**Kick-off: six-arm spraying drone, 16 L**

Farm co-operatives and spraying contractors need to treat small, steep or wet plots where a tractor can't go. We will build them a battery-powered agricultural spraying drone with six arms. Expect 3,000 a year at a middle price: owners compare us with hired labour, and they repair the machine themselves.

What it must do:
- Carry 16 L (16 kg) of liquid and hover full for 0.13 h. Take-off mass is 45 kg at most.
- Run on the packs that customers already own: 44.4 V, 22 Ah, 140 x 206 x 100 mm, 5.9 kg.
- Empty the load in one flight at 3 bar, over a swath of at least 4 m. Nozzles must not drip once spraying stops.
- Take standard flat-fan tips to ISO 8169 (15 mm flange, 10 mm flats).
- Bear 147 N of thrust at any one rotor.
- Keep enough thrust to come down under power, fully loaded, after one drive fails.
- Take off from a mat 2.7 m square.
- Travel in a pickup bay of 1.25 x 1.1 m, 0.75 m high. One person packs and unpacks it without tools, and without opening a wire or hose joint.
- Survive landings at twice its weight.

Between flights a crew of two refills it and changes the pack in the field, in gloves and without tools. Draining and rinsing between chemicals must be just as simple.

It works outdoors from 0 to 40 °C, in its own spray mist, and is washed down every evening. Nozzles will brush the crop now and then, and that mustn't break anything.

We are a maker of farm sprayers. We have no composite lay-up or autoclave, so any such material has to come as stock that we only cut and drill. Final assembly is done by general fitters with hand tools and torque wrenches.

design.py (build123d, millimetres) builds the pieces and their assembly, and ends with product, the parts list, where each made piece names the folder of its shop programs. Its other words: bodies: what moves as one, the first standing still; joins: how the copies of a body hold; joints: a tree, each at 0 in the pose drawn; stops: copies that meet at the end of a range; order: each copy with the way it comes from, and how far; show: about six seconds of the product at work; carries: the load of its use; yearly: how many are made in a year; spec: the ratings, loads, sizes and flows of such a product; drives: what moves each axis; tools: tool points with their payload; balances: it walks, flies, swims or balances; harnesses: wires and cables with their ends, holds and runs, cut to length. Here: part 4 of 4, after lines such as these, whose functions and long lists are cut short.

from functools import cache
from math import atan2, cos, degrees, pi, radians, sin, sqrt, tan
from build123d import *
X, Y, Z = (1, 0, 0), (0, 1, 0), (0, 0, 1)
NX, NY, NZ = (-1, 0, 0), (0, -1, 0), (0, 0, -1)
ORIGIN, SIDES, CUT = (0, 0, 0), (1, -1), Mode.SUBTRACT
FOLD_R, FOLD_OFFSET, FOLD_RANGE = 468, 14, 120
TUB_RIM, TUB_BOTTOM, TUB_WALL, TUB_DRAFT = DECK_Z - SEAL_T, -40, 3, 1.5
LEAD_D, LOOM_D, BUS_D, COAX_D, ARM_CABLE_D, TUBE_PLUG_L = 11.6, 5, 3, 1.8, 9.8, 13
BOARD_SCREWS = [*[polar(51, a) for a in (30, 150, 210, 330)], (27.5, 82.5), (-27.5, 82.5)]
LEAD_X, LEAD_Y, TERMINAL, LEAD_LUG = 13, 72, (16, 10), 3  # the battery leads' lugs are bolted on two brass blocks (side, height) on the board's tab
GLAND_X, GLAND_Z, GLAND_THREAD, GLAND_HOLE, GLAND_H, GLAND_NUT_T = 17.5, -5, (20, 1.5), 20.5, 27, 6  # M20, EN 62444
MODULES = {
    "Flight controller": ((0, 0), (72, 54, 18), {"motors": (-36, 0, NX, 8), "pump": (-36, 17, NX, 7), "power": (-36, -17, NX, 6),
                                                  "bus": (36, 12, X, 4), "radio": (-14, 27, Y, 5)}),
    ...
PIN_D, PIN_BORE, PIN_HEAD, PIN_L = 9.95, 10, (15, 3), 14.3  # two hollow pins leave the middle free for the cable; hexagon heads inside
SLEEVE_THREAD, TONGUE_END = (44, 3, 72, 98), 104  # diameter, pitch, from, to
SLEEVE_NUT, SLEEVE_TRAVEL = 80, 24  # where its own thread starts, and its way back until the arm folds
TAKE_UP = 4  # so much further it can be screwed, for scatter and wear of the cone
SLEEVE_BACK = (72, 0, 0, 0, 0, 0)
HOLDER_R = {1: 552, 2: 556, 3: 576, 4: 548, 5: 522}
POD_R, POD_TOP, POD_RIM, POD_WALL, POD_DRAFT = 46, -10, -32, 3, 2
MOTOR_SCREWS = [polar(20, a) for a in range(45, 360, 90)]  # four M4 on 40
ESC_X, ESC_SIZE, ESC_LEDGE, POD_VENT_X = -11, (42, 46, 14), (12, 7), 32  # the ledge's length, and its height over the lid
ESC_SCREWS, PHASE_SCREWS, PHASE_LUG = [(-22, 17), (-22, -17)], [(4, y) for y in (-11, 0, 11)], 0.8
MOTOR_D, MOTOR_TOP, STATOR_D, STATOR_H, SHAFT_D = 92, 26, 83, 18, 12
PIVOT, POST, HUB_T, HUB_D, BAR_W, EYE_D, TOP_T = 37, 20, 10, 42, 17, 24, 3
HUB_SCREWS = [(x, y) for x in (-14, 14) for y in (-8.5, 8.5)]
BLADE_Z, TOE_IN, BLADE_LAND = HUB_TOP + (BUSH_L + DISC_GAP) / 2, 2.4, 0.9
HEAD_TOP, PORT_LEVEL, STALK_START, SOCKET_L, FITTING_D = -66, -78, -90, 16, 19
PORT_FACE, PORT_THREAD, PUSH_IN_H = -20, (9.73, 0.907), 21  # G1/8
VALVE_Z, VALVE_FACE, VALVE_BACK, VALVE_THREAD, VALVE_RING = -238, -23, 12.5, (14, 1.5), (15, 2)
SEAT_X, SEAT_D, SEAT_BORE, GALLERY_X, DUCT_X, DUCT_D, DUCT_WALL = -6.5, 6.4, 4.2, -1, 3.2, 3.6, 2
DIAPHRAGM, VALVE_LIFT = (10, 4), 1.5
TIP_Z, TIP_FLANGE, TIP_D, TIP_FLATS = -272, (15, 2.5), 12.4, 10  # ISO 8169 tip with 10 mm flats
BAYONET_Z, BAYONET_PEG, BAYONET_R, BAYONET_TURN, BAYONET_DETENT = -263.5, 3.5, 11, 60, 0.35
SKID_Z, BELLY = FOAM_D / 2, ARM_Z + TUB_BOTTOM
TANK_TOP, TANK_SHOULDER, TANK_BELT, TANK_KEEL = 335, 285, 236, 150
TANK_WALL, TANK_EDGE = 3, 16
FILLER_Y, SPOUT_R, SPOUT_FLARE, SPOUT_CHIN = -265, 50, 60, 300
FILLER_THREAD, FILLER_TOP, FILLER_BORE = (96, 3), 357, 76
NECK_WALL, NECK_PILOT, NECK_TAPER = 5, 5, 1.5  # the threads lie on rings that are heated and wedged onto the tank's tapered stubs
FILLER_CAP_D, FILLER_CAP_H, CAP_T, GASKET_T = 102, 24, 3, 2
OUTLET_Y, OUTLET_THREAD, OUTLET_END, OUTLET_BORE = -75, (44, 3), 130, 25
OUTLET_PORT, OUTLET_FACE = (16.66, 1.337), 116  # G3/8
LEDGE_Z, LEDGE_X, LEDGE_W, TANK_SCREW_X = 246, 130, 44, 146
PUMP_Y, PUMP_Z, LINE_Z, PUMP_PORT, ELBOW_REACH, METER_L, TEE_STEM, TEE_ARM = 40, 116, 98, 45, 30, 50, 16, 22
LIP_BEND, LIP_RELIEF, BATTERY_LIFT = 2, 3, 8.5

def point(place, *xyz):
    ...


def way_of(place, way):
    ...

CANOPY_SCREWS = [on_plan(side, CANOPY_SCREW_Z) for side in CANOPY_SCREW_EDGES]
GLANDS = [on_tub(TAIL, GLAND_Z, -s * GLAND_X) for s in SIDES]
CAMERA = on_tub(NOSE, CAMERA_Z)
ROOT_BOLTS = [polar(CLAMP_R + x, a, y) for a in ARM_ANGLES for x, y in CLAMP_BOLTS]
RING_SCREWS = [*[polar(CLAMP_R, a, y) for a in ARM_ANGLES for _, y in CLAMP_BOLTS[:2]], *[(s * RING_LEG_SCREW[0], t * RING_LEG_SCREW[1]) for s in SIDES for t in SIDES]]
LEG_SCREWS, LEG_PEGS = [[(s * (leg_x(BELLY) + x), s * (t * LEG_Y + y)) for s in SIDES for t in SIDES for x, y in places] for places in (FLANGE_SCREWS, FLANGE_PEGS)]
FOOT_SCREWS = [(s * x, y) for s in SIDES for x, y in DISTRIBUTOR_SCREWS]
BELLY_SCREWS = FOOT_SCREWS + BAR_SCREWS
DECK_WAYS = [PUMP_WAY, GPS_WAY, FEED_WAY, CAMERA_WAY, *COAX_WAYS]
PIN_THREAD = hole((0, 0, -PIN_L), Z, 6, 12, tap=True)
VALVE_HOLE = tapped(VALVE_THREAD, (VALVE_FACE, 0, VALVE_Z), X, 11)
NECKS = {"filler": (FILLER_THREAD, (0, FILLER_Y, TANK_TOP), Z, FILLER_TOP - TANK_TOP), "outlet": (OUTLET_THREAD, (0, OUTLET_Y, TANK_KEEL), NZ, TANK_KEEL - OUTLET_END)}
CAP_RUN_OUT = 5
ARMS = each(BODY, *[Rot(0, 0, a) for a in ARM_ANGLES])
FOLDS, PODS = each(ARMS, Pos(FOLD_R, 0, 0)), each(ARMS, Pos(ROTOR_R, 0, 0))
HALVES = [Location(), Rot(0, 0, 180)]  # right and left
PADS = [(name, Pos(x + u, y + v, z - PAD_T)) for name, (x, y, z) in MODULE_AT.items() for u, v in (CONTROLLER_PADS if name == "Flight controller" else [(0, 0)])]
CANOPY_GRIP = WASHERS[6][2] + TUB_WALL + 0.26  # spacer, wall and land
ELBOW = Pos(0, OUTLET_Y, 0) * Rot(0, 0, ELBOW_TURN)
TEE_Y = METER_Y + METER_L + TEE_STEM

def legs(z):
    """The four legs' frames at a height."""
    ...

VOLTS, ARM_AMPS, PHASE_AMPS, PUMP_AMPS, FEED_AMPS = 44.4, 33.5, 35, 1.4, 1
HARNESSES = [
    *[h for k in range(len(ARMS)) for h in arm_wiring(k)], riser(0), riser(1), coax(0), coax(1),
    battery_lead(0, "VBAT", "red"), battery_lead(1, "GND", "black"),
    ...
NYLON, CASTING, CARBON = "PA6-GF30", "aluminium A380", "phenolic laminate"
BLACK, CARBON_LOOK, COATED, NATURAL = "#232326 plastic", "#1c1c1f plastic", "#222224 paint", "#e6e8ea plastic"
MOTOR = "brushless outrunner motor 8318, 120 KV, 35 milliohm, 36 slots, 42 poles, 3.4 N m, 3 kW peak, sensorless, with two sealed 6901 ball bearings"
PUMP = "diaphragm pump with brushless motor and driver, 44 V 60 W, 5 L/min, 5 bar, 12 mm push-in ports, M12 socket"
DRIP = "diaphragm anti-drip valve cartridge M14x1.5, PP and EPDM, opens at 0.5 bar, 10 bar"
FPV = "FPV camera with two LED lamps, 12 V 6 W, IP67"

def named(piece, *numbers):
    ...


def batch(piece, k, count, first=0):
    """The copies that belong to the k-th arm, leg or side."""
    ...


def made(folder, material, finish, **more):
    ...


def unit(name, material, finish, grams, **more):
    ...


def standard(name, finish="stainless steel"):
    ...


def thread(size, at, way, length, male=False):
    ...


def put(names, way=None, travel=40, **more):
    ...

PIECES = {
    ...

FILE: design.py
    "Lock sleeve": made("lock_sleeve", NYLON, BLACK, threads=[thread(SLEEVE_THREAD, (SLEEVE_NUT, 0, 0), X, SLEEVE_THREAD[3] + TAKE_UP + 1 - SLEEVE_NUT)]),
    "Fold pin": made("fold_pin", "stainless steel 304", "blackened steel", threads=[thread(6, PIN_THREAD["at"], Z, PIN_THREAD["depth"])]),
    "Motor mount": made("motor_mount", CASTING, COATED),
    "Mount cap": made("mount_cap", CASTING, COATED),
    "Heat sink lid": made("heat_sink_lid", CASTING, COATED),
    "Lid gasket": made("lid_gasket", "foam", "black foam"),
    "Cap gasket": made("cap_gasket", "foam", "black foam"),
    "Pod guard": made("pod_guard", NYLON, BLACK),
    "Propeller hub": made("propeller_hub", "aluminium 7075-T6", "black anodised"),
    "Hub plate": made("hub_plate", "aluminium 6061-T6", "black anodised"),
    "Pivot bush": made("pivot_bush", "stainless steel 303", "stainless steel"),
    "Propeller blade CCW": made("blade_ccw", NYLON, "#323235 plastic"),
    "Propeller blade CW": made("blade_cw", NYLON, "#323235 plastic"),
    "Blade sleeve": made("blade_sleeve", "aluminium 6061-T6", "black anodised"),
    "Blade holder": made("blade_holder", "foam", "black foam"),
    "Stalk root": made("stalk_root", "silicone", "black rubber"),
    "Stalk head": made("stalk_head", NYLON, BLACK, threads=[thread(PORT_THREAD, (PORT_FACE, 0, PORT_LEVEL), X, 8)]),
    "Stalk tube": made("stalk_tube", "aluminium 6061-T6", "black anodised"),
    "Nozzle body": made("nozzle_body", NYLON, BLACK, threads=[thread(VALVE_THREAD, VALVE_HOLE["at"], X, VALVE_HOLE["depth"])]),
    "Nozzle spout": made("nozzle_spout", NYLON, BLACK),
    "Nozzle cap": made("nozzle_cap", "acetal (POM)", BLACK),
    "Leg socket": made("leg_socket", NYLON, BLACK),
    "Landing strut": made("landing_strut", CARBON, CARBON_LOOK),
    "Skid tee": made("skid_tee", NYLON, BLACK),
    "Skid": made("skid", CARBON, CARBON_LOOK),
    "Skid sleeve": made("skid_sleeve", "foam", "black foam"),
    "Tank bracket": made("tank_bracket", NYLON, BLACK),
    "Tank": made("tank", "HDPE", NATURAL),  # tank, necks and caps are of light-stabilised grades
    **{f"{name.title()} neck": made(f"{name}_neck", "HDPE", NATURAL, threads=[thread(size, (0, 0, 1), Z, length - NECK_PILOT - 2, True)]) for name, (size, _, _, length) in NECKS.items()},
    "Filler cap": made("filler_cap", "PP", "#0a4fb4 plastic", threads=[thread(FILLER_THREAD, (0, 0, -CAP_RUN_OUT), NZ, FILLER_CAP_H - CAP_T - CAP_RUN_OUT)]),
    "Filler gasket": made("filler_gasket", "foam", "black foam"),
    "Outlet cap": made("outlet_cap", "PP", "white plastic", threads=[thread(OUTLET_THREAD, (0, 0, OUTLET_END + NECK_PILOT), Z, 13), thread(OUTLET_PORT, (0, 0, OUTLET_FACE), Z, 12)]),
    "Battery plate": made("battery_plate", "aluminium 5052-H32", "black anodised"),
    "Battery mat": made("battery_mat", "foam", "black foam"),

    "Motor base": unit(MOTOR, "aluminium 6061", "black anodised", 90, threads=[thread(4, (x, y, POD_TOP), Z, 9) for x, y in MOTOR_SCREWS]),
    "Motor stator": unit(MOTOR, "copper on silicon steel", "copper", 340),
    "Motor bell": unit(MOTOR, "aluminium and steel", "black anodised", 230, threads=[thread(3, (x, y, MOTOR_TOP), NZ, 7.4) for x, y in HUB_SCREWS]),
    "Motor bearing outer ring": unit(MOTOR, "bearing steel", "steel", 7),
    "Motor bearing inner ring": unit(MOTOR, "bearing steel", "steel", 4),
    "Motor snap ring": unit(MOTOR, "spring steel", "blackened steel", 0.5),
    "Speed controller": unit("potted field-oriented speed controller, 12S 52 V, 80 A, 100 A for seconds, opto-isolated PWM input, M4 motor terminals", "epoxy and aluminium", BLACK, 90,
                             threads=[*[thread(3, (x - ESC_X, y, 0), Z, 7) for x, y in ESC_SCREWS], *[thread(4, (x - ESC_X, y, ESC_LEDGE[1]), Z, 6.3) for x, y in PHASE_SCREWS]]),
    "Flight controller": unit("crop-spraying flight controller with inertial sensors and barometer, 5 V 3 W", "aluminium", "black anodised", 90),
    "Power module": unit("power module, 12S in, 5 V 3 A and 12 V 2 A out, with voltage sense", "aluminium", "black anodised", 45),
    "Bus hub": unit("CAN bus hub, 5 V", "ABS", BLACK, 30),
    "Radio": unit("2.4 GHz control and video radio with fan, 12 V 5 W", "ABS", BLACK, 75),
    "Satellite antenna": unit("GNSS antenna with compass, CAN, 5 V", "ASA", "white plastic", 45),
    "Aerial": unit("2.4 GHz whip aerial with coax lead, M4 foot", "TPU", BLACK, 14, threads=[thread(4, ORIGIN, NZ, 10)]),
    "Camera": unit(FPV, "aluminium", "black anodised", 70),
    "Camera lamp": unit(FPV, "PC", "white plastic", 2),
    "Battery": unit("lithium polymer battery 12S 44.4 V 22 Ah, 25 C, with protection board, fuse and thermistor", "lithium cells", "#2a2a2e plastic", 5900),
    "Battery plug": unit("anti-spark battery plug, 2 poles for 50 mm2, 60 V, 300 A, 500 A for 30 s", "PA66", BLACK, 85),
    "Inlet terminal": unit("board power terminal M8, tinned brass, 36 pins, 350 A", "brass", "tin", 20, threads=[thread(8, (0, 0, TERMINAL[1]), NZ, TERMINAL[1] - 0.7)]),
    "Cable gland": unit("cable gland M20x1.5 with strain relief, for 7 to 13 mm, nylon, IP68", "PA66", BLACK, 10, threads=[thread(GLAND_THREAD, ORIGIN, NZ, TUB_WALL + GLAND_NUT_T, True)]),
    "Gland nut": unit("locknut M20x1.5 for a cable gland, nylon", "PA66", BLACK, 2, threads=[thread(GLAND_THREAD, ORIGIN, Z, GLAND_NUT_T)]),
    "Battery strap": unit("hook-and-loop strap 25 x 600", "fabric", "black fabric", 14, flexible=True),
    "Pump body": unit(PUMP, "PP and aluminium", BLACK, 300),
    "Pump rotor": unit(PUMP, "stainless steel", "steel", 90),
    "Flow meter": unit("turbine flow meter 0.3 to 10 L/min, 5 V, 12 mm stem and push-in port, M8 socket", "POM", BLACK, 45),
    "Hose tee": unit("push-in tee, 12 mm stem, two 8 mm hoses, 10 bar", "POM", BLACK, 16),
    "Distributor": unit("push-in four-way distributor for 8 mm hose, with foot, 10 bar", "POM", BLACK, 24),
    "Outlet elbow": unit("push-in swivel elbow G3/8 for 12 mm hose, acetal, 10 bar", "POM", BLACK, 22, threads=[thread(OUTLET_PORT, ORIGIN, Z, 8, True)]),
    "Stalk fitting": unit("push-in fitting G1/8 for 8 mm hose, acetal, 10 bar", "POM", BLACK, 7, threads=[thread(PORT_THREAD, ORIGIN, NZ, 6, True)]),
    "Drip valve": unit(DRIP, "PP", BLACK, 13, threads=[thread(VALVE_THREAD, ORIGIN, X, 9, True)]),
    "Drip diaphragm": unit(DRIP, "rubber EPDM", "black rubber", 1),
    "Fan tip": unit("flat spray tip 110-015, ISO 8169, 10 mm flats", "POM", BLACK, 1.5),
    "Tip gasket": unit("flat gasket for a spray tip, 14.6 x 8 x 3", "rubber EPDM", "black rubber", 0.5),
    "Strainer": unit("50 mesh strainer with EPDM rim", "rubber EPDM", "black rubber", 8),
    "Vent valve": unit("umbrella vent valve, 14 mm skirt, for a 3.5 mm hole, opens at 5 mbar", "silicone", "#5d74c8 plastic", 0.4),
    **{f"{name} grommet": unit(f"rubber grommet, blind, for a 12 mm hole, 3 mm panel, pierced for a {d} mm cable", "rubber EPDM", "black rubber", 1)
       for name, d in (("Loom", LOOM_D), ("Bus", BUS_D), ("Coax", COAX_D))},
    "Deck grommet": unit("rubber grommet for a 16 mm hole, 16 x 12, 2 mm panel", "rubber EPDM", "black rubber", 1.44),
    "Tube plug": unit("slit rubber cable plug for tube 40 x 2", "rubber EPDM", "black rubber", 5),
    "Pod plug": unit("slit rubber cable plug for tube 35 x 2", "rubber EPDM", "black rubber", 4),
    "Phase grommet": unit("slit rubber lead grommet for a 14 mm hole and three AWG12 leads", "rubber EPDM", "black rubber", 0.5),
    "Pod vent": unit("self-adhesive vent, acrylic membrane on nylon fleece, 10 mm, IP67", "PA66", "white plastic", 0.05),
    "Breather": unit("snap-in membrane vent for a 12 mm hole, IP67", "silicone", "black rubber", 1),
    **{f"{name} rivet nut": unit(f"blind rivet nut M4, flat head, closed end, sheet {sheet}, stainless", "stainless steel 304", "stainless steel", 2.2, set=True,
                                 threads=[thread(4, (0, 0, -grip - 1.2), NZ, 7.8)]) for name, sheet, grip in (("Canopy", "3-5.5", CANOPY_GRIP), ("Nose", "0.5-3", TUB_WALL))},
    "Stalk spacer": unit("aluminium round spacer M3 x 3, plain, outside 6", "aluminium", "aluminium", 0.16),
    "Stalk washer": unit("large washer ISO7093 M3, 9 x 0.8, stainless", "stainless steel 304", "stainless steel", 0.35),
    "Skid plug": unit("rubber end plug for tube 20 x 2", "rubber", "black rubber", 2.5),
    "Plate spacer": unit("aluminium round spacer 5.3 x 12 x 3", "aluminium", "black anodised", 0.7),
    "Blind rivet": unit("blind rivet 4 x 10, dome, stainless, grip 4.5 to 6.5", "stainless steel 304", "blackened steel", 1.4, set=True),
    "Friction washer": unit("ptfe washer M8, 8.4 x 20 x 1.6", "PTFE", "white plastic", 0.9),
    "Disc spring pair": unit("two disc springs 16 x 8.2 x 0.4 in series, stainless, 1.8 free, 115 N at 1.4", "stainless steel 301", "stainless steel", 0.9),
    "Fold spring pair": unit("two disc springs DIN 2093 B 20 x 10.2 x 0.8 in series, stainless, 2.7 free, 700 N at 1.93", "stainless steel 301", "stainless steel", 2.9),
    "Pin shim": unit("shim washer DIN 988 10 x 16 x 1, stainless", "stainless steel 304", "stainless steel", 1),
    "Pin washer": unit("large washer ISO7093 M6, 18 x 1.6, stainless", "stainless steel 304", "blackened steel", 2.8),

    # Screws in inserts are tightened to 1.2 N m in the tub and to 0.8 N m in the tank; crosswise, the root bolts, A2-70, to 4 N m and the saddle screws to 1.5
    "Tub insert": {"bought": "INSERT M4x8"}, "Leg insert": {"bought": "INSERT M5x10"}, "Tank insert": {"bought": "INSERT M5x8"},
    "Deck nut": standard("CLINCH M3"),  # the broaching kind, for laminates
    "Root nut": standard("CLINCH M5"), "Root washer": standard("ISO7089 M5"),
    "Nose O-ring": {"bought": "ORING 14x3", "material": "rubber EPDM"}, "Valve O-ring": {"bought": "ORING 15x2", "material": "rubber EPDM"},
    "Canopy spacer": standard("ISO7089 M6"), "Belly washer": standard("ISO7089 M4"), "Tank washer": standard("ISO7089 M5"),
    "Leg washer": standard("ISO7089 M5"), "Hub washer": standard("ISO7089 M5"), "Inlet washer": standard("ISO7089 M8"),
    # Machine screws with no lock nut go in with medium thread locker; the canopy's have a nylon patch, since it cracks ASA
    "Bar screw": standard("ISO4762 M4x14"), "Canopy screw": standard("ISO7380 M4x16", "blackened steel"), "Board screw": standard("TAPPING 2.9x9.5"),
    "Root bolt": standard("ISO4762 M5x60"), "Ring screw": standard("ISO7380 M4x10"), "Limit screw": standard("ISO7380 M4x6"), "Cover screw": standard("ISO7380 M3x6"),
    "Camera screw": standard("ISO7380 M4x35", "blackened steel"), "Aerial screw": standard("ISO7380 M4x12", "blackened steel"), "Belly screw": standard("ISO4762 M4x12"),
    "Pinch screw": standard("ISO4762 M4x16"), "Lock nut": standard("ISO10511 M4"), "Pin screw": standard("ISO7380 M6x12", "blackened steel"),
    "Saddle screw": standard("ISO4762 M4x14"), "Lid screw": standard("ISO4762 M3x8"), "Guard screw": standard("ISO4762 M3x12"),
    "Motor screw": standard("ISO7380 M4x10"), "Hub screw": standard("ISO4762 M3x16"), "Hub bolt": standard("ISO7380 M5x30"),
    "Pivot bolt": standard("ISO7380 M5x30", "blackened steel"), "Stalk screw": standard("ISO7380 M3x8"),
    "Cross bolt": standard("ISO4762 M4x35", "blackened steel"), "Tank screw": standard("ISO4762 M5x12"), "Leg screw": standard("ISO4762 M5x16"),
    "Inlet screw": standard("ISO7380 M8x12"), "Pod limit screw": standard("ISO7380 M4x8"), "Phase screw": standard("ISO7380 M4x6"), "Controller screw": standard("ISO7380 M3x8"),
}
BODIES, JOINS, JOINTS, STOPS = {"frame": []}, [], [], []


def join(how, to, *names):
    JOINS.extend([name, to, how] for name in names)


def blades_of(k):
    return batch("Propeller blade CW" if k % 2 else "Propeller blade CCW", k // 2, 2)


def arm_joints(k):
    n, fold, pod, out = k + 1, FOLDS[k], PODS[k], way_of(ARMS[k], X)
    mine = lambda **counts: [c for piece, count in counts.items() for c in batch(piece.replace("_", " "), k, count)]
    BODIES[f"arm {n}"] = [f"Blind rivet-{2 * n}", f"Module pad-{len(PADS) + n}", *mine(
        Fold_tongue=1, Outer_tube=1, Motor_mount=1, Mount_cap=1, Saddle_screw=4, Speed_controller=1, Heat_sink_lid=1, Lid_screw=2, Pod_guard=1,
        Guard_screw=2, Motor_base=1, Motor_stator=1, Motor_bearing_outer_ring=2, Motor_screw=4, Stalk_root=1, Stalk_screw=2, Stalk_head=1,
        Stalk_spacer=2, Stalk_washer=2, Stalk_fitting=1, Stalk_tube=1, Nozzle_body=1, Drip_valve=1, Fan_tip=1, Nozzle_cap=1, Nozzle_spout=1, Tip_gasket=1,
        Fold_pin=2, Fold_spring_pair=2, Pin_shim=2, Pin_washer=2, Pin_screw=2, Pod_limit_screw=1, Pod_plug=1, Cap_gasket=1, Lid_gasket=1, Phase_grommet=1,
        Pod_vent=1, Phase_screw=3, Controller_screw=2), f"Valve O-ring-{n}"]
    BODIES[f"diaphragm {n}"] = mine(Drip_diaphragm=1)
    BODIES[f"sleeve {n}"] = mine(Lock_sleeve=1)
    BODIES[f"rotor {n}"] = mine(Motor_bell=1, Motor_bearing_inner_ring=2, Motor_snap_ring=1, Propeller_hub=1, Hub_screw=4, Pivot_bush=4,
                                Friction_washer=4, Disc_spring_pair=2, Hub_plate=1, Pivot_bolt=2, Hub_washer=2, Hub_bolt=2)
    (lock, shut), (_, free) = sleeve_at(k, 0), sleeve_at(k, max(SLEEVE_TRAVEL, SLEEVE_BACK[k]))
    JOINTS.extend([
        {"name": f"fold {n}", "type": "hinge", "on": "frame", "moves": f"arm {n}", "at": point(fold, 0, FOLD_OFFSET, 0), "axis": Z,
         "range": [0, FOLD_RANGE], "after": {lock: free}, "holds_by": [f"Pin washer-{2 * n - 1}", f"Fold fork-{n}"]},
        {"name": lock, "type": "screw", "on": f"arm {n}", "moves": f"sleeve {n}", "at": point(fold, SLEEVE_THREAD[3] + SLEEVE_BACK[k], 0, 0), "axis": out,
         "pitch": SLEEVE_THREAD[1], "range": [shut, free], "comes_out": True},
        {"name": f"drip {n}", "type": "slide", "on": f"arm {n}", "moves": f"diaphragm {n}", "at": point(pod, SEAT_X - DIAPHRAGM[1] + 1, 0, VALVE_Z),
         "axis": way_of(ARMS[k], NX), "range": [0, VALVE_LIFT], "holds_by": "load"},
        {"name": f"rotor {n}", "type": "hinge", "on": f"arm {n}", "moves": f"rotor {n}", "at": point(pod, 0, 0, 6), "axis": Z}])
    STOPS.extend({"joint": f"fold {n}", "at": at, "between": [f"Fold tongue-{n}", f"Fold fork-{n}"]} for at in (0, FOLD_RANGE))
    STOPS.append({"joint": lock, "at": shut, "between": [f"Lock sleeve-{n}", f"Fold fork-{n}"]})
    for s, side, blade, sleeve, washer in zip(SIDES, "ab", blades_of(k), mine(Blade_sleeve=2), batch("Friction washer", k, 4)[1::2]):
        BODIES[f"blade {n}{side}"] = [blade, sleeve]
        join("overmould", sleeve, blade)
        # From parked, beside its twin, through the flight position to the hub's post; with the twin away it swings on inward
        JOINTS.append({"name": f"blade {n}{side}", "type": "hinge", "on": f"rotor {n}", "moves": f"blade {n}{side}", "at": point(pod, 0, s * PIVOT, BLADE_Z),
                       "axis": (0, 0, -s), "range": [0, BLADE_SWING], "holds_by": [washer, blade]})
    if k in HOLDER_R:
        BODIES[f"holder {n}"] = [f"Blade holder-{k}"]
        # It sits on the lock sleeve, is slid off the blade tips and then lifted from the arm
        JOINTS.append({"name": f"holder {n}", "type": "slide", "on": "frame", "moves": f"holder {n}", "at": point(ARMS[k], HOLDER_R[k], 0, 0),
                       "axis": way_of(ARMS[k], NX), "range": [0, HOLDER_R[k] - HOLDER_OFF], "loose": True})
    join("clamp", f"Inner tube-{n}", *mine(Root_clamp=2, Fold_fork=1))
    join("clamp", f"Outer tube-{n}", *mine(Motor_mount=1, Mount_cap=1))
    join("glue", f"Outer tube-{n}", f"Fold tongue-{n}")
    join("glue", f"Module pad-{len(PADS) + n}", f"Speed controller-{n}")
    join("glue", f"Motor mount-{n}", *mine(Cap_gasket=1, Lid_gasket=1))  # self-adhesive, on one side
    join("glue", f"Heat sink lid-{n}", f"Pod vent-{n}")
    join("press", f"Motor mount-{n}", f"Phase grommet-{n}")
    join("press", f"Outer tube-{n}", f"Pod plug-{n}")
    join("glue", f"Nozzle body-{n}", f"Nozzle spout-{n}")
    join("snap", f"Nozzle spout-{n}", f"Nozzle cap-{n}")  # the bayonet's detent
    join("glue", f"Stalk tube-{n}", *mine(Stalk_head=1, Nozzle_body=1))
    join("snap", f"Stalk root-{n}", f"Stalk head-{n}")
    join("press", f"Inner tube-{n}", f"Tube plug-{n}")


def sleeve_at(k, back):
    """Joint and value that bring a sleeve so far back from shut."""
    return f"lock {k + 1}", 360 * (back - SLEEVE_BACK[k]) / SLEEVE_THREAD[1]


def arm_order(k):
    n, (out, back, left, right) = k + 1, [way_of(ARMS[k], way) for way in (X, NX, Y, NY)]
    mine = lambda piece, count=1: batch(piece, k, count)
    motor = [c for piece, count in (("base", 1), ("stator", 1), ("bell", 1), ("snap ring", 1), ("bearing outer ring", 2), ("bearing inner ring", 2)) for c in mine(f"Motor {piece}", count)]
    mast = [put("Mast clamp-1", back, 160), put("Pinch screw-17", right), put("Lock nut-17", left, 15)] if k == 0 else []
    pins = [step for m, s in ((2 * n - 1, 1), (2 * n, -1)) for step in (
        {"group": f"pin {m}", "steps": [put(f"Fold pin-{m}"), put(f"Fold spring pair-{m}", (0, 0, s)), put(f"Pin shim-{m}", (0, 0, s))]},
        put(f"@pin {m}", path=[(0, 0, -s * (PIN_L - 1)), way_of(ARMS[k], (0, 40, 0))]), put(f"Pin washer-{m}", (0, 0, s)), put(f"Pin screw-{m}", (0, 0, s)))]
    return [
        {"group": f"valve {n}", "steps": [put(mine("Drip valve") + mine("Drip diaphragm")), put(mine("Valve O-ring"), out)]},
        {"group": f"tip {n}", "steps": [put(mine("Nozzle cap")), put(mine("Fan tip"), Z), put(mine("Tip gasket"), Z)]},
        {"group": f"stalk {n}", "steps": [
            put(mine("Stalk head")), put(mine("Stalk fitting"), back), put(mine("Stalk tube"), NZ), put(mine("Nozzle body"), NZ), put(mine("Nozzle spout"), NZ),
            put(f"@valve {n}", back), put(f"@tip {n}", NZ, turn={"at": point(PODS[k], 0, 0, BAYONET_Z), "axis": NZ, "angle": BAYONET_TURN})]},
        {"group": f"controller {n}", "steps": [put(mine("Speed controller")), put(f"Module pad-{len(PADS) + n}", Z)]},
        {"group": f"lid {n}", "steps": [put(mine("Heat sink lid")), put(mine("Pod vent"), Z)]},
        {"group": f"pod {n}", "steps": [
            put(mine("Motor mount")), put(motor, Z), put(mine("Motor screw", 4), NZ), put(f"@controller {n}", NZ), put(mine("Phase screw", 3), NZ),
            put(mine("Phase grommet"), NZ), put(mine("Lid gasket"), NZ), put(f"@lid {n}", NZ), put(mine("Lid screw", 2), NZ), put(mine("Controller screw", 2), NZ),
            put(mine("Pod guard"), NZ, 60), put(mine("Guard screw", 2), NZ), put(mine("Stalk root"), NZ),
            put(mine("Stalk spacer", 2), NZ), put(mine("Stalk washer", 2), NZ), put(mine("Stalk screw", 2), NZ)]},
        {"group": f"whole arm {n}", "steps": [
            put(mine("Inner tube")), put(mine("Fold fork"), out, 80), put(mine("Pinch screw", 2), right), put(mine("Lock nut", 2), left, 15),
            put(f"Blind rivet-{2 * n - 1}", left), *mast, put(mine("Fold tongue"), left, 60), put(mine("Outer tube"), out, 100), put(f"Blind rivet-{2 * n}", left),
            *pins, put(mine("Lock sleeve"), out, 260), put(mine("Pod plug"), out), put(f"@pod {n}", out, 60), put(mine("Pod limit screw"), NZ),
            put(mine("Cap gasket"), Z), put(mine("Mount cap"), Z), put(mine("Saddle screw", 4), Z), put(f"@stalk {n}", NZ)]},
        put(f"@whole arm {n}", out, 100), put(mine("Tube plug"), back, 14), put(f"Root clamp-{2 * n}", Z), put(mine("Limit screw"), Z)]


def propeller_order(k):
    washers = batch("Friction washer", k, 4)
    steps = [batch("Propeller hub", k, 1), batch("Hub screw", k, 4), batch("Pivot bush", k, 4), batch("Disc spring pair", k, 2), washers[0::2],
             *[f"@moulded {blade}" for blade in blades_of(k)], washers[1::2], batch("Hub plate", k, 1), batch("Hub washer", k, 2),
             batch("Hub bolt", k, 2) + batch("Pivot bolt", k, 2)]
    holder = [put(f"Blade holder-{k}", path=[way_of(ARMS[k], (HOLDER_OFF - HOLDER_R[k], 0, 0)), (0, 0, 120)])] if k in HOLDER_R else []
    moulded = [{"group": f"moulded {blade}", "steps": [put(sleeve), put(blade, Z)]} for blade, sleeve in zip(blades_of(k), batch("Blade sleeve", k, 2))]
    return [*moulded, *[put(names, Z) for names in steps], *holder]


def gear_order(side):
    """One skid with its two legs, built aside and pushed up through the tank's brackets."""
    frame, pair = legs(SKID_Z)[2 * side], lambda piece, first=0: batch(piece, side, 2, first)
    up, down, out, inward, fore, aft = [way_of(frame, way) for way in (Z, NZ, X, NX, Y, NY)]
    middle, *ends = batch("Skid sleeve", side, 3)
    on_ends = lambda names, travel: [put(name, way, travel) for name, way in zip(names, (fore, aft))]
    join("press", f"Skid-{side + 1}", *pair("Skid plug"))
    join("glue", f"Skid-{side + 1}", middle, *ends)
    for bracket, leg in zip(pair("Tank bracket"), pair("Landing strut")):
        join("clamp", leg, bracket)
    return [{"group": f"gear {side + 1}", "steps": [
        put(f"Skid-{side + 1}"), put(middle, fore, 320), *on_ends(pair("Skid tee"), 220), put(pair("Blind rivet", 12), out), *on_ends(ends, 110),
        *on_ends(pair("Skid plug"), 20), put(pair("Landing strut"), up, 50), put(pair("Cross bolt", 4), out), put(pair("Lock nut", 21), inward, 15)]},
        put(f"@gear {side + 1}", down, 280)]


def leg_bolts(side):
    frame = legs(BELLY)[2 * side]
    return [put(batch("Cross bolt", side, 2), way_of(frame, X)), put(batch("Lock nut", side, 2, 17), way_of(frame, NX), 15)]


def tank_order():
    """The tank is fitted out, and goes into the belly's sockets on the right legs; the left legs follow, and the brackets are pinched last."""
    ends = [way_of(leg, (0, s, 0)) for leg, s in zip(legs(LEDGE_Z), 2 * SIDES)]
    right, right_on = gear_order(0)
    return [
        right, {"group": "tray", "steps": [put("Battery plate-1"), put("Battery mat-1", Z), put(named("Battery strap", 1, 2), in_place="threaded")]},
        {"group": "tank", "steps": [
            put("Tank-1"), put("Filler neck-1", Z), put("Outlet neck-1", NZ), put(batch("Tank insert", 0, 7), Z), put(batch("Tank insert", 0, 8, 7), NZ),
            put("Strainer-1", NZ), put("Outlet cap-1", NZ), put("Outlet elbow-1", NZ),
            put(["Pump body-1", "Pump rotor-1"], NZ), put(batch("Tank washer", 1, 4), NZ, 70), put(batch("Tank screw", 1, 4), NZ, 70), put("Flow meter-1", Y), put("Hose tee-1", Y),
            put(batch("Plate spacer", 0, 4), Z), put("@tray", Z), put(batch("Tank washer", 2, 4), Z), put(batch("Tank screw", 2, 4), Z),
            *[put(batch("Tank bracket", side, 2), way_of(half, X), 60) for side, half in enumerate(HALVES)],
            put(batch("Tank washer", 0, 4), NZ), put(batch("Tank screw", 0, 4), NZ), right_on]},
        put("@tank", way_of(legs(BELLY)[0], NZ), 60), *leg_bolts(0), *gear_order(1), *leg_bolts(1),
        *[step for k, way in enumerate(ends, 13) for step in (put(f"Pinch screw-{k}", way, 25), put(f"Lock nut-{k}", tuple(-Vector(way)), 15))]]


BLADE_OPEN, BLADE_SWING, HOLDER_OFF = 90 + TOE_IN, 211.5, 340
for k in range(len(ARMS)):
    arm_joints(k)
BODIES.update({"pump rotor": ["Pump rotor-1"], "filler cap": ["Filler cap-1", "Filler gasket-1", "Vent valve-1"]})
JOINTS += [{"name": "pump", "type": "hinge", "on": "frame", "moves": "pump rotor", "at": (-60, PUMP_Y, PUMP_Z), "axis": X},
           {"name": "filler", "type": "screw", "on": "frame", "moves": "filler cap", "at": (0, FILLER_Y, FILLER_TOP), "axis": Z,
            "pitch": FILLER_THREAD[1], "range": [0, 360 * (FILLER_CAP_H - CAP_T) / FILLER_THREAD[1]], "comes_out": True}]
join("press", "Body tub-1", *batch("Tub insert", 0, len(RING_SCREWS) + len(BELLY_SCREWS)), *batch("Leg insert", 0, len(LEG_SCREWS)))  # knurled, and set hot
join("solder", "Distribution board-1", *named("Inlet terminal", 1, 2))
join("press", "Root ring-1", *batch("Root nut", 0, len(ROOT_BOLTS)))
join("press", "Deck-1", *batch("Deck nut", 0, 4))
join("weld", "Tank-1", "Filler neck-1", "Outlet neck-1")
join("press", "Tank-1", *batch("Tank insert", 0, 15))  # knurled, and set hot
join("press", "Flow meter-1", "Pump body-1", "Hose tee-1")  # stems in push-in collets with O-rings
join("press", "Battery-1", "Battery plug-1")  # plugged and pulled by hand
join("snap", "Filler cap-1", "Vent valve-1")
join("press", "Filler cap-1", "Filler gasket-1")
join("clamp", "Inner tube-1", "Mast clamp-1")
join("glue", "Mast-1", "Mast clamp-1", "Antenna seat-1")
join("glue", "Antenna seat-1", "Satellite antenna-1")  # adhesive foam tape
join("glue", "Battery plate-1", "Battery mat-1")
for held in ("Battery-1", "Battery plate-1"):
    join("tie", held, *batch("Battery strap", 0, 2))  # drawn tight through a buckle and shut by hook and loop
for k, (module, _) in enumerate(PADS):
    join("glue", f"Module pad-{k + 1}", f"{module}-1", "Deck cover-1" if module == "Flight controller" else "Deck-1")

ORDER = [
    {"group": "aerials", "steps": [put("Aerial bar-1"), put(named("Aerial", 1, 2), NZ), put(named("Aerial screw", 1, 2), Z)]},
    {"group": "board", "steps": [put("Distribution board-1"), put(named("Inlet terminal", 1, 2), Z)]},
    {"group": "ring", "steps": [put("Root ring-1"), put(batch("Root nut", 0, len(ROOT_BOLTS)), NZ)]},
    {"group": "tub", "steps": [
        put("Body tub-1"), put(batch("Tub insert", 0, len(RING_SCREWS)), Z, 60), put(batch("Tub insert", 0, len(BELLY_SCREWS), len(RING_SCREWS)), NZ),
        put(batch("Leg insert", 0, len(LEG_SCREWS)), NZ), put("@ring", Z, 60), put(batch("Ring screw", 0, len(RING_SCREWS)), Z, 60),
        put(named("Cable gland", 1, 2), way_of(GLANDS[0], Z)), put(named("Gland nut", 1, 2), way_of(GLANDS[0], NZ), 8),
        *[put(f"Canopy {piece}-{k + 1}", way_of(p, Z)) for k, p in enumerate(CANOPY_SCREWS) for piece in ("spacer", "rivet nut")],
        put(["Loom grommet-1", "Bus grommet-1", "Breather-1", *named("Coax grommet", 1, 2)], NZ),
        *[put(f"Root grommet-{k + 1}", way_of(arm, X)) for k, arm in enumerate(ARMS)],
        *[put(names, way_of(CAMERA, Z)) for names in (named("Nose rivet nut", 1, 2), "Camera adapter-1", "Nose O-ring-1",
                                                      ["Camera-1", *named("Camera lamp", 1, 2)], named("Camera screw", 1, 2))],
        put("@aerials", NZ), put(named("Bar screw", 1, 2), NZ), put(named("Distributor", 1, 2), NZ),
        *[put(batch(f"Belly {piece}", 0, len(FOOT_SCREWS)), NZ) for piece in ("washer", "screw")],
        put("@board", Z, 60), put(batch("Board screw", 0, len(BOARD_SCREWS)), Z, 60), *[put(named(f"Inlet {piece}", 1, 2), Z) for piece in ("washer", "screw")]]},
    put("@tub"), put(batch("Leg socket", 0, 4), NZ), *[put(batch(f"Leg {piece}", 0, len(LEG_SCREWS)), NZ) for piece in ("washer", "screw")], *tank_order(),
    put(named("Root clamp", *range(1, 12, 2)), Z, 60),
    *[step for k in range(len(ARMS)) for step in arm_order(k)],
    {"group": "deck", "steps": [put("Deck-1"), put(batch("Deck nut", 0, 4), NZ), put(batch("Deck grommet", 0, len(DECK_WAYS)), Z)]},
    put("Canopy seal-1", Z), put("@deck", Z), put(batch("Root washer", 0, len(ROOT_BOLTS)), Z), put(batch("Root bolt", 0, len(ROOT_BOLTS)), Z, 70),
    put("Deck cover-1", Z), put(batch("Cover screw", 0, 4), Z), put(batch("Module pad", 0, len(PADS)), Z), put([f"{module}-1" for module in MODULES], Z),
    put("Mast-1", Z), put("Antenna seat-1", Z), put("Satellite antenna-1", Z),
    put("Battery-1", path=[(0, 0, BATTERY_LIFT), (0, 320, 0)]), put("Battery plug-1", Y),
    put("Canopy-1", Z, 120), *[put(f"Canopy screw-{k + 1}", way_of(p, Z), 20) for k, p in enumerate(CANOPY_SCREWS)],
    {"group": "cap", "steps": [put("Filler cap-1"), put("Filler gasket-1", NZ), put("Vent valve-1", Z)]}, put("@cap", Z),
    *[step for k in range(len(ARMS)) for step in propeller_order(k)],
]
NUMBERS = range(1, len(ARMS) + 1)
SHOW = [
    {"move": {f"holder {k + 1}": r - HOLDER_OFF for k, r in HOLDER_R.items()}, "seconds": 0.6},
    {"move": dict(sleeve_at(n - 1, SLEEVE_TRAVEL) for n in NUMBERS), "seconds": 0.5},
    {"move": {f"fold {n}": FOLD_RANGE for n in NUMBERS}, "seconds": 1},
    {"move": {f"fold {n}": 0 for n in NUMBERS}, "seconds": 1},
    {"move": dict(sleeve_at(n - 1, 0) for n in NUMBERS), "seconds": 0.5},
    {"move": {f"blade {n}{side}": BLADE_OPEN for n in NUMBERS for side in "ab"}, "seconds": 1},
    {"move": {"pump": 1080, **{f"drip {n}": VALVE_LIFT for n in NUMBERS}, **{f"rotor {n}": 1080 if n % 2 else -1080 for n in NUMBERS}}, "seconds": 3, "steady": True},
]

FLOWS = [
    {"of": "water", "bar": 0.02, "in": (0, 0, TANK_BELT), "out": point(ELBOW, 0, ELBOW_REACH - 2, LINE_Z), "bore": 2},
    {"of": "water", "bar": 3, "in": (0, PUMP_Y - PUMP_PORT + 2, LINE_Z), "out": (TEE_ARM - 2, TEE_Y, LINE_Z), "bore": 5},
    {"of": "water", "bar": 3, "in": point(PODS[0], PORT_FACE - PUSH_IN_H + 2, 0, PORT_LEVEL), "out": point(PODS[0], 0, 0, TIP_Z - 7), "bore": 3,
     "open": {"drip 1": VALVE_LIFT}, "shut": {"drip 1": 0}},
]

product = {
    "name": "Six-arm agricultural spraying drone, 16 L",
    "yearly": 3000,
    "pieces": PIECES, "bodies": BODIES, "joins": JOINS, "joints": JOINTS, "stops": STOPS, "order": ORDER, "show": SHOW, "harnesses": HARNESSES,
    "drives": [*[{"joint": f"rotor {n}", "by": [f"Motor stator-{n}", f"Motor bell-{n}"], "rated": 3.4, "peak": 6.5, "speed": 27000} for n in NUMBERS],
               {"joint": "pump", "by": ["Pump body-1", "Pump rotor-1"], "rated": 0.15, "peak": 0.3, "speed": 18000}],
    "tools": [{"on": "Tank-1", "at": (0, 0, TANK_KEEL + TANK_WALL), "payload_kg": 16}],
    "balances": True,
    "carries": [{"on": ["Tank-1"], "newtons": 160}],
    # The mass is an estimate, dry and with the battery; power and time are those of the loaded hover, the load is one rotor's peak thrust.
    "spec": {"grams": 21500, "volts": VOLTS, "watts": 4600, "run_hours": 0.13, "use": "outdoor", "rpm": 3000, "flows": FLOWS,
             "loads": [{"on": "Motor base-2", "newtons": 147, "way": Z, "at": point(PODS[1], 0, 0, 0)}]},
}
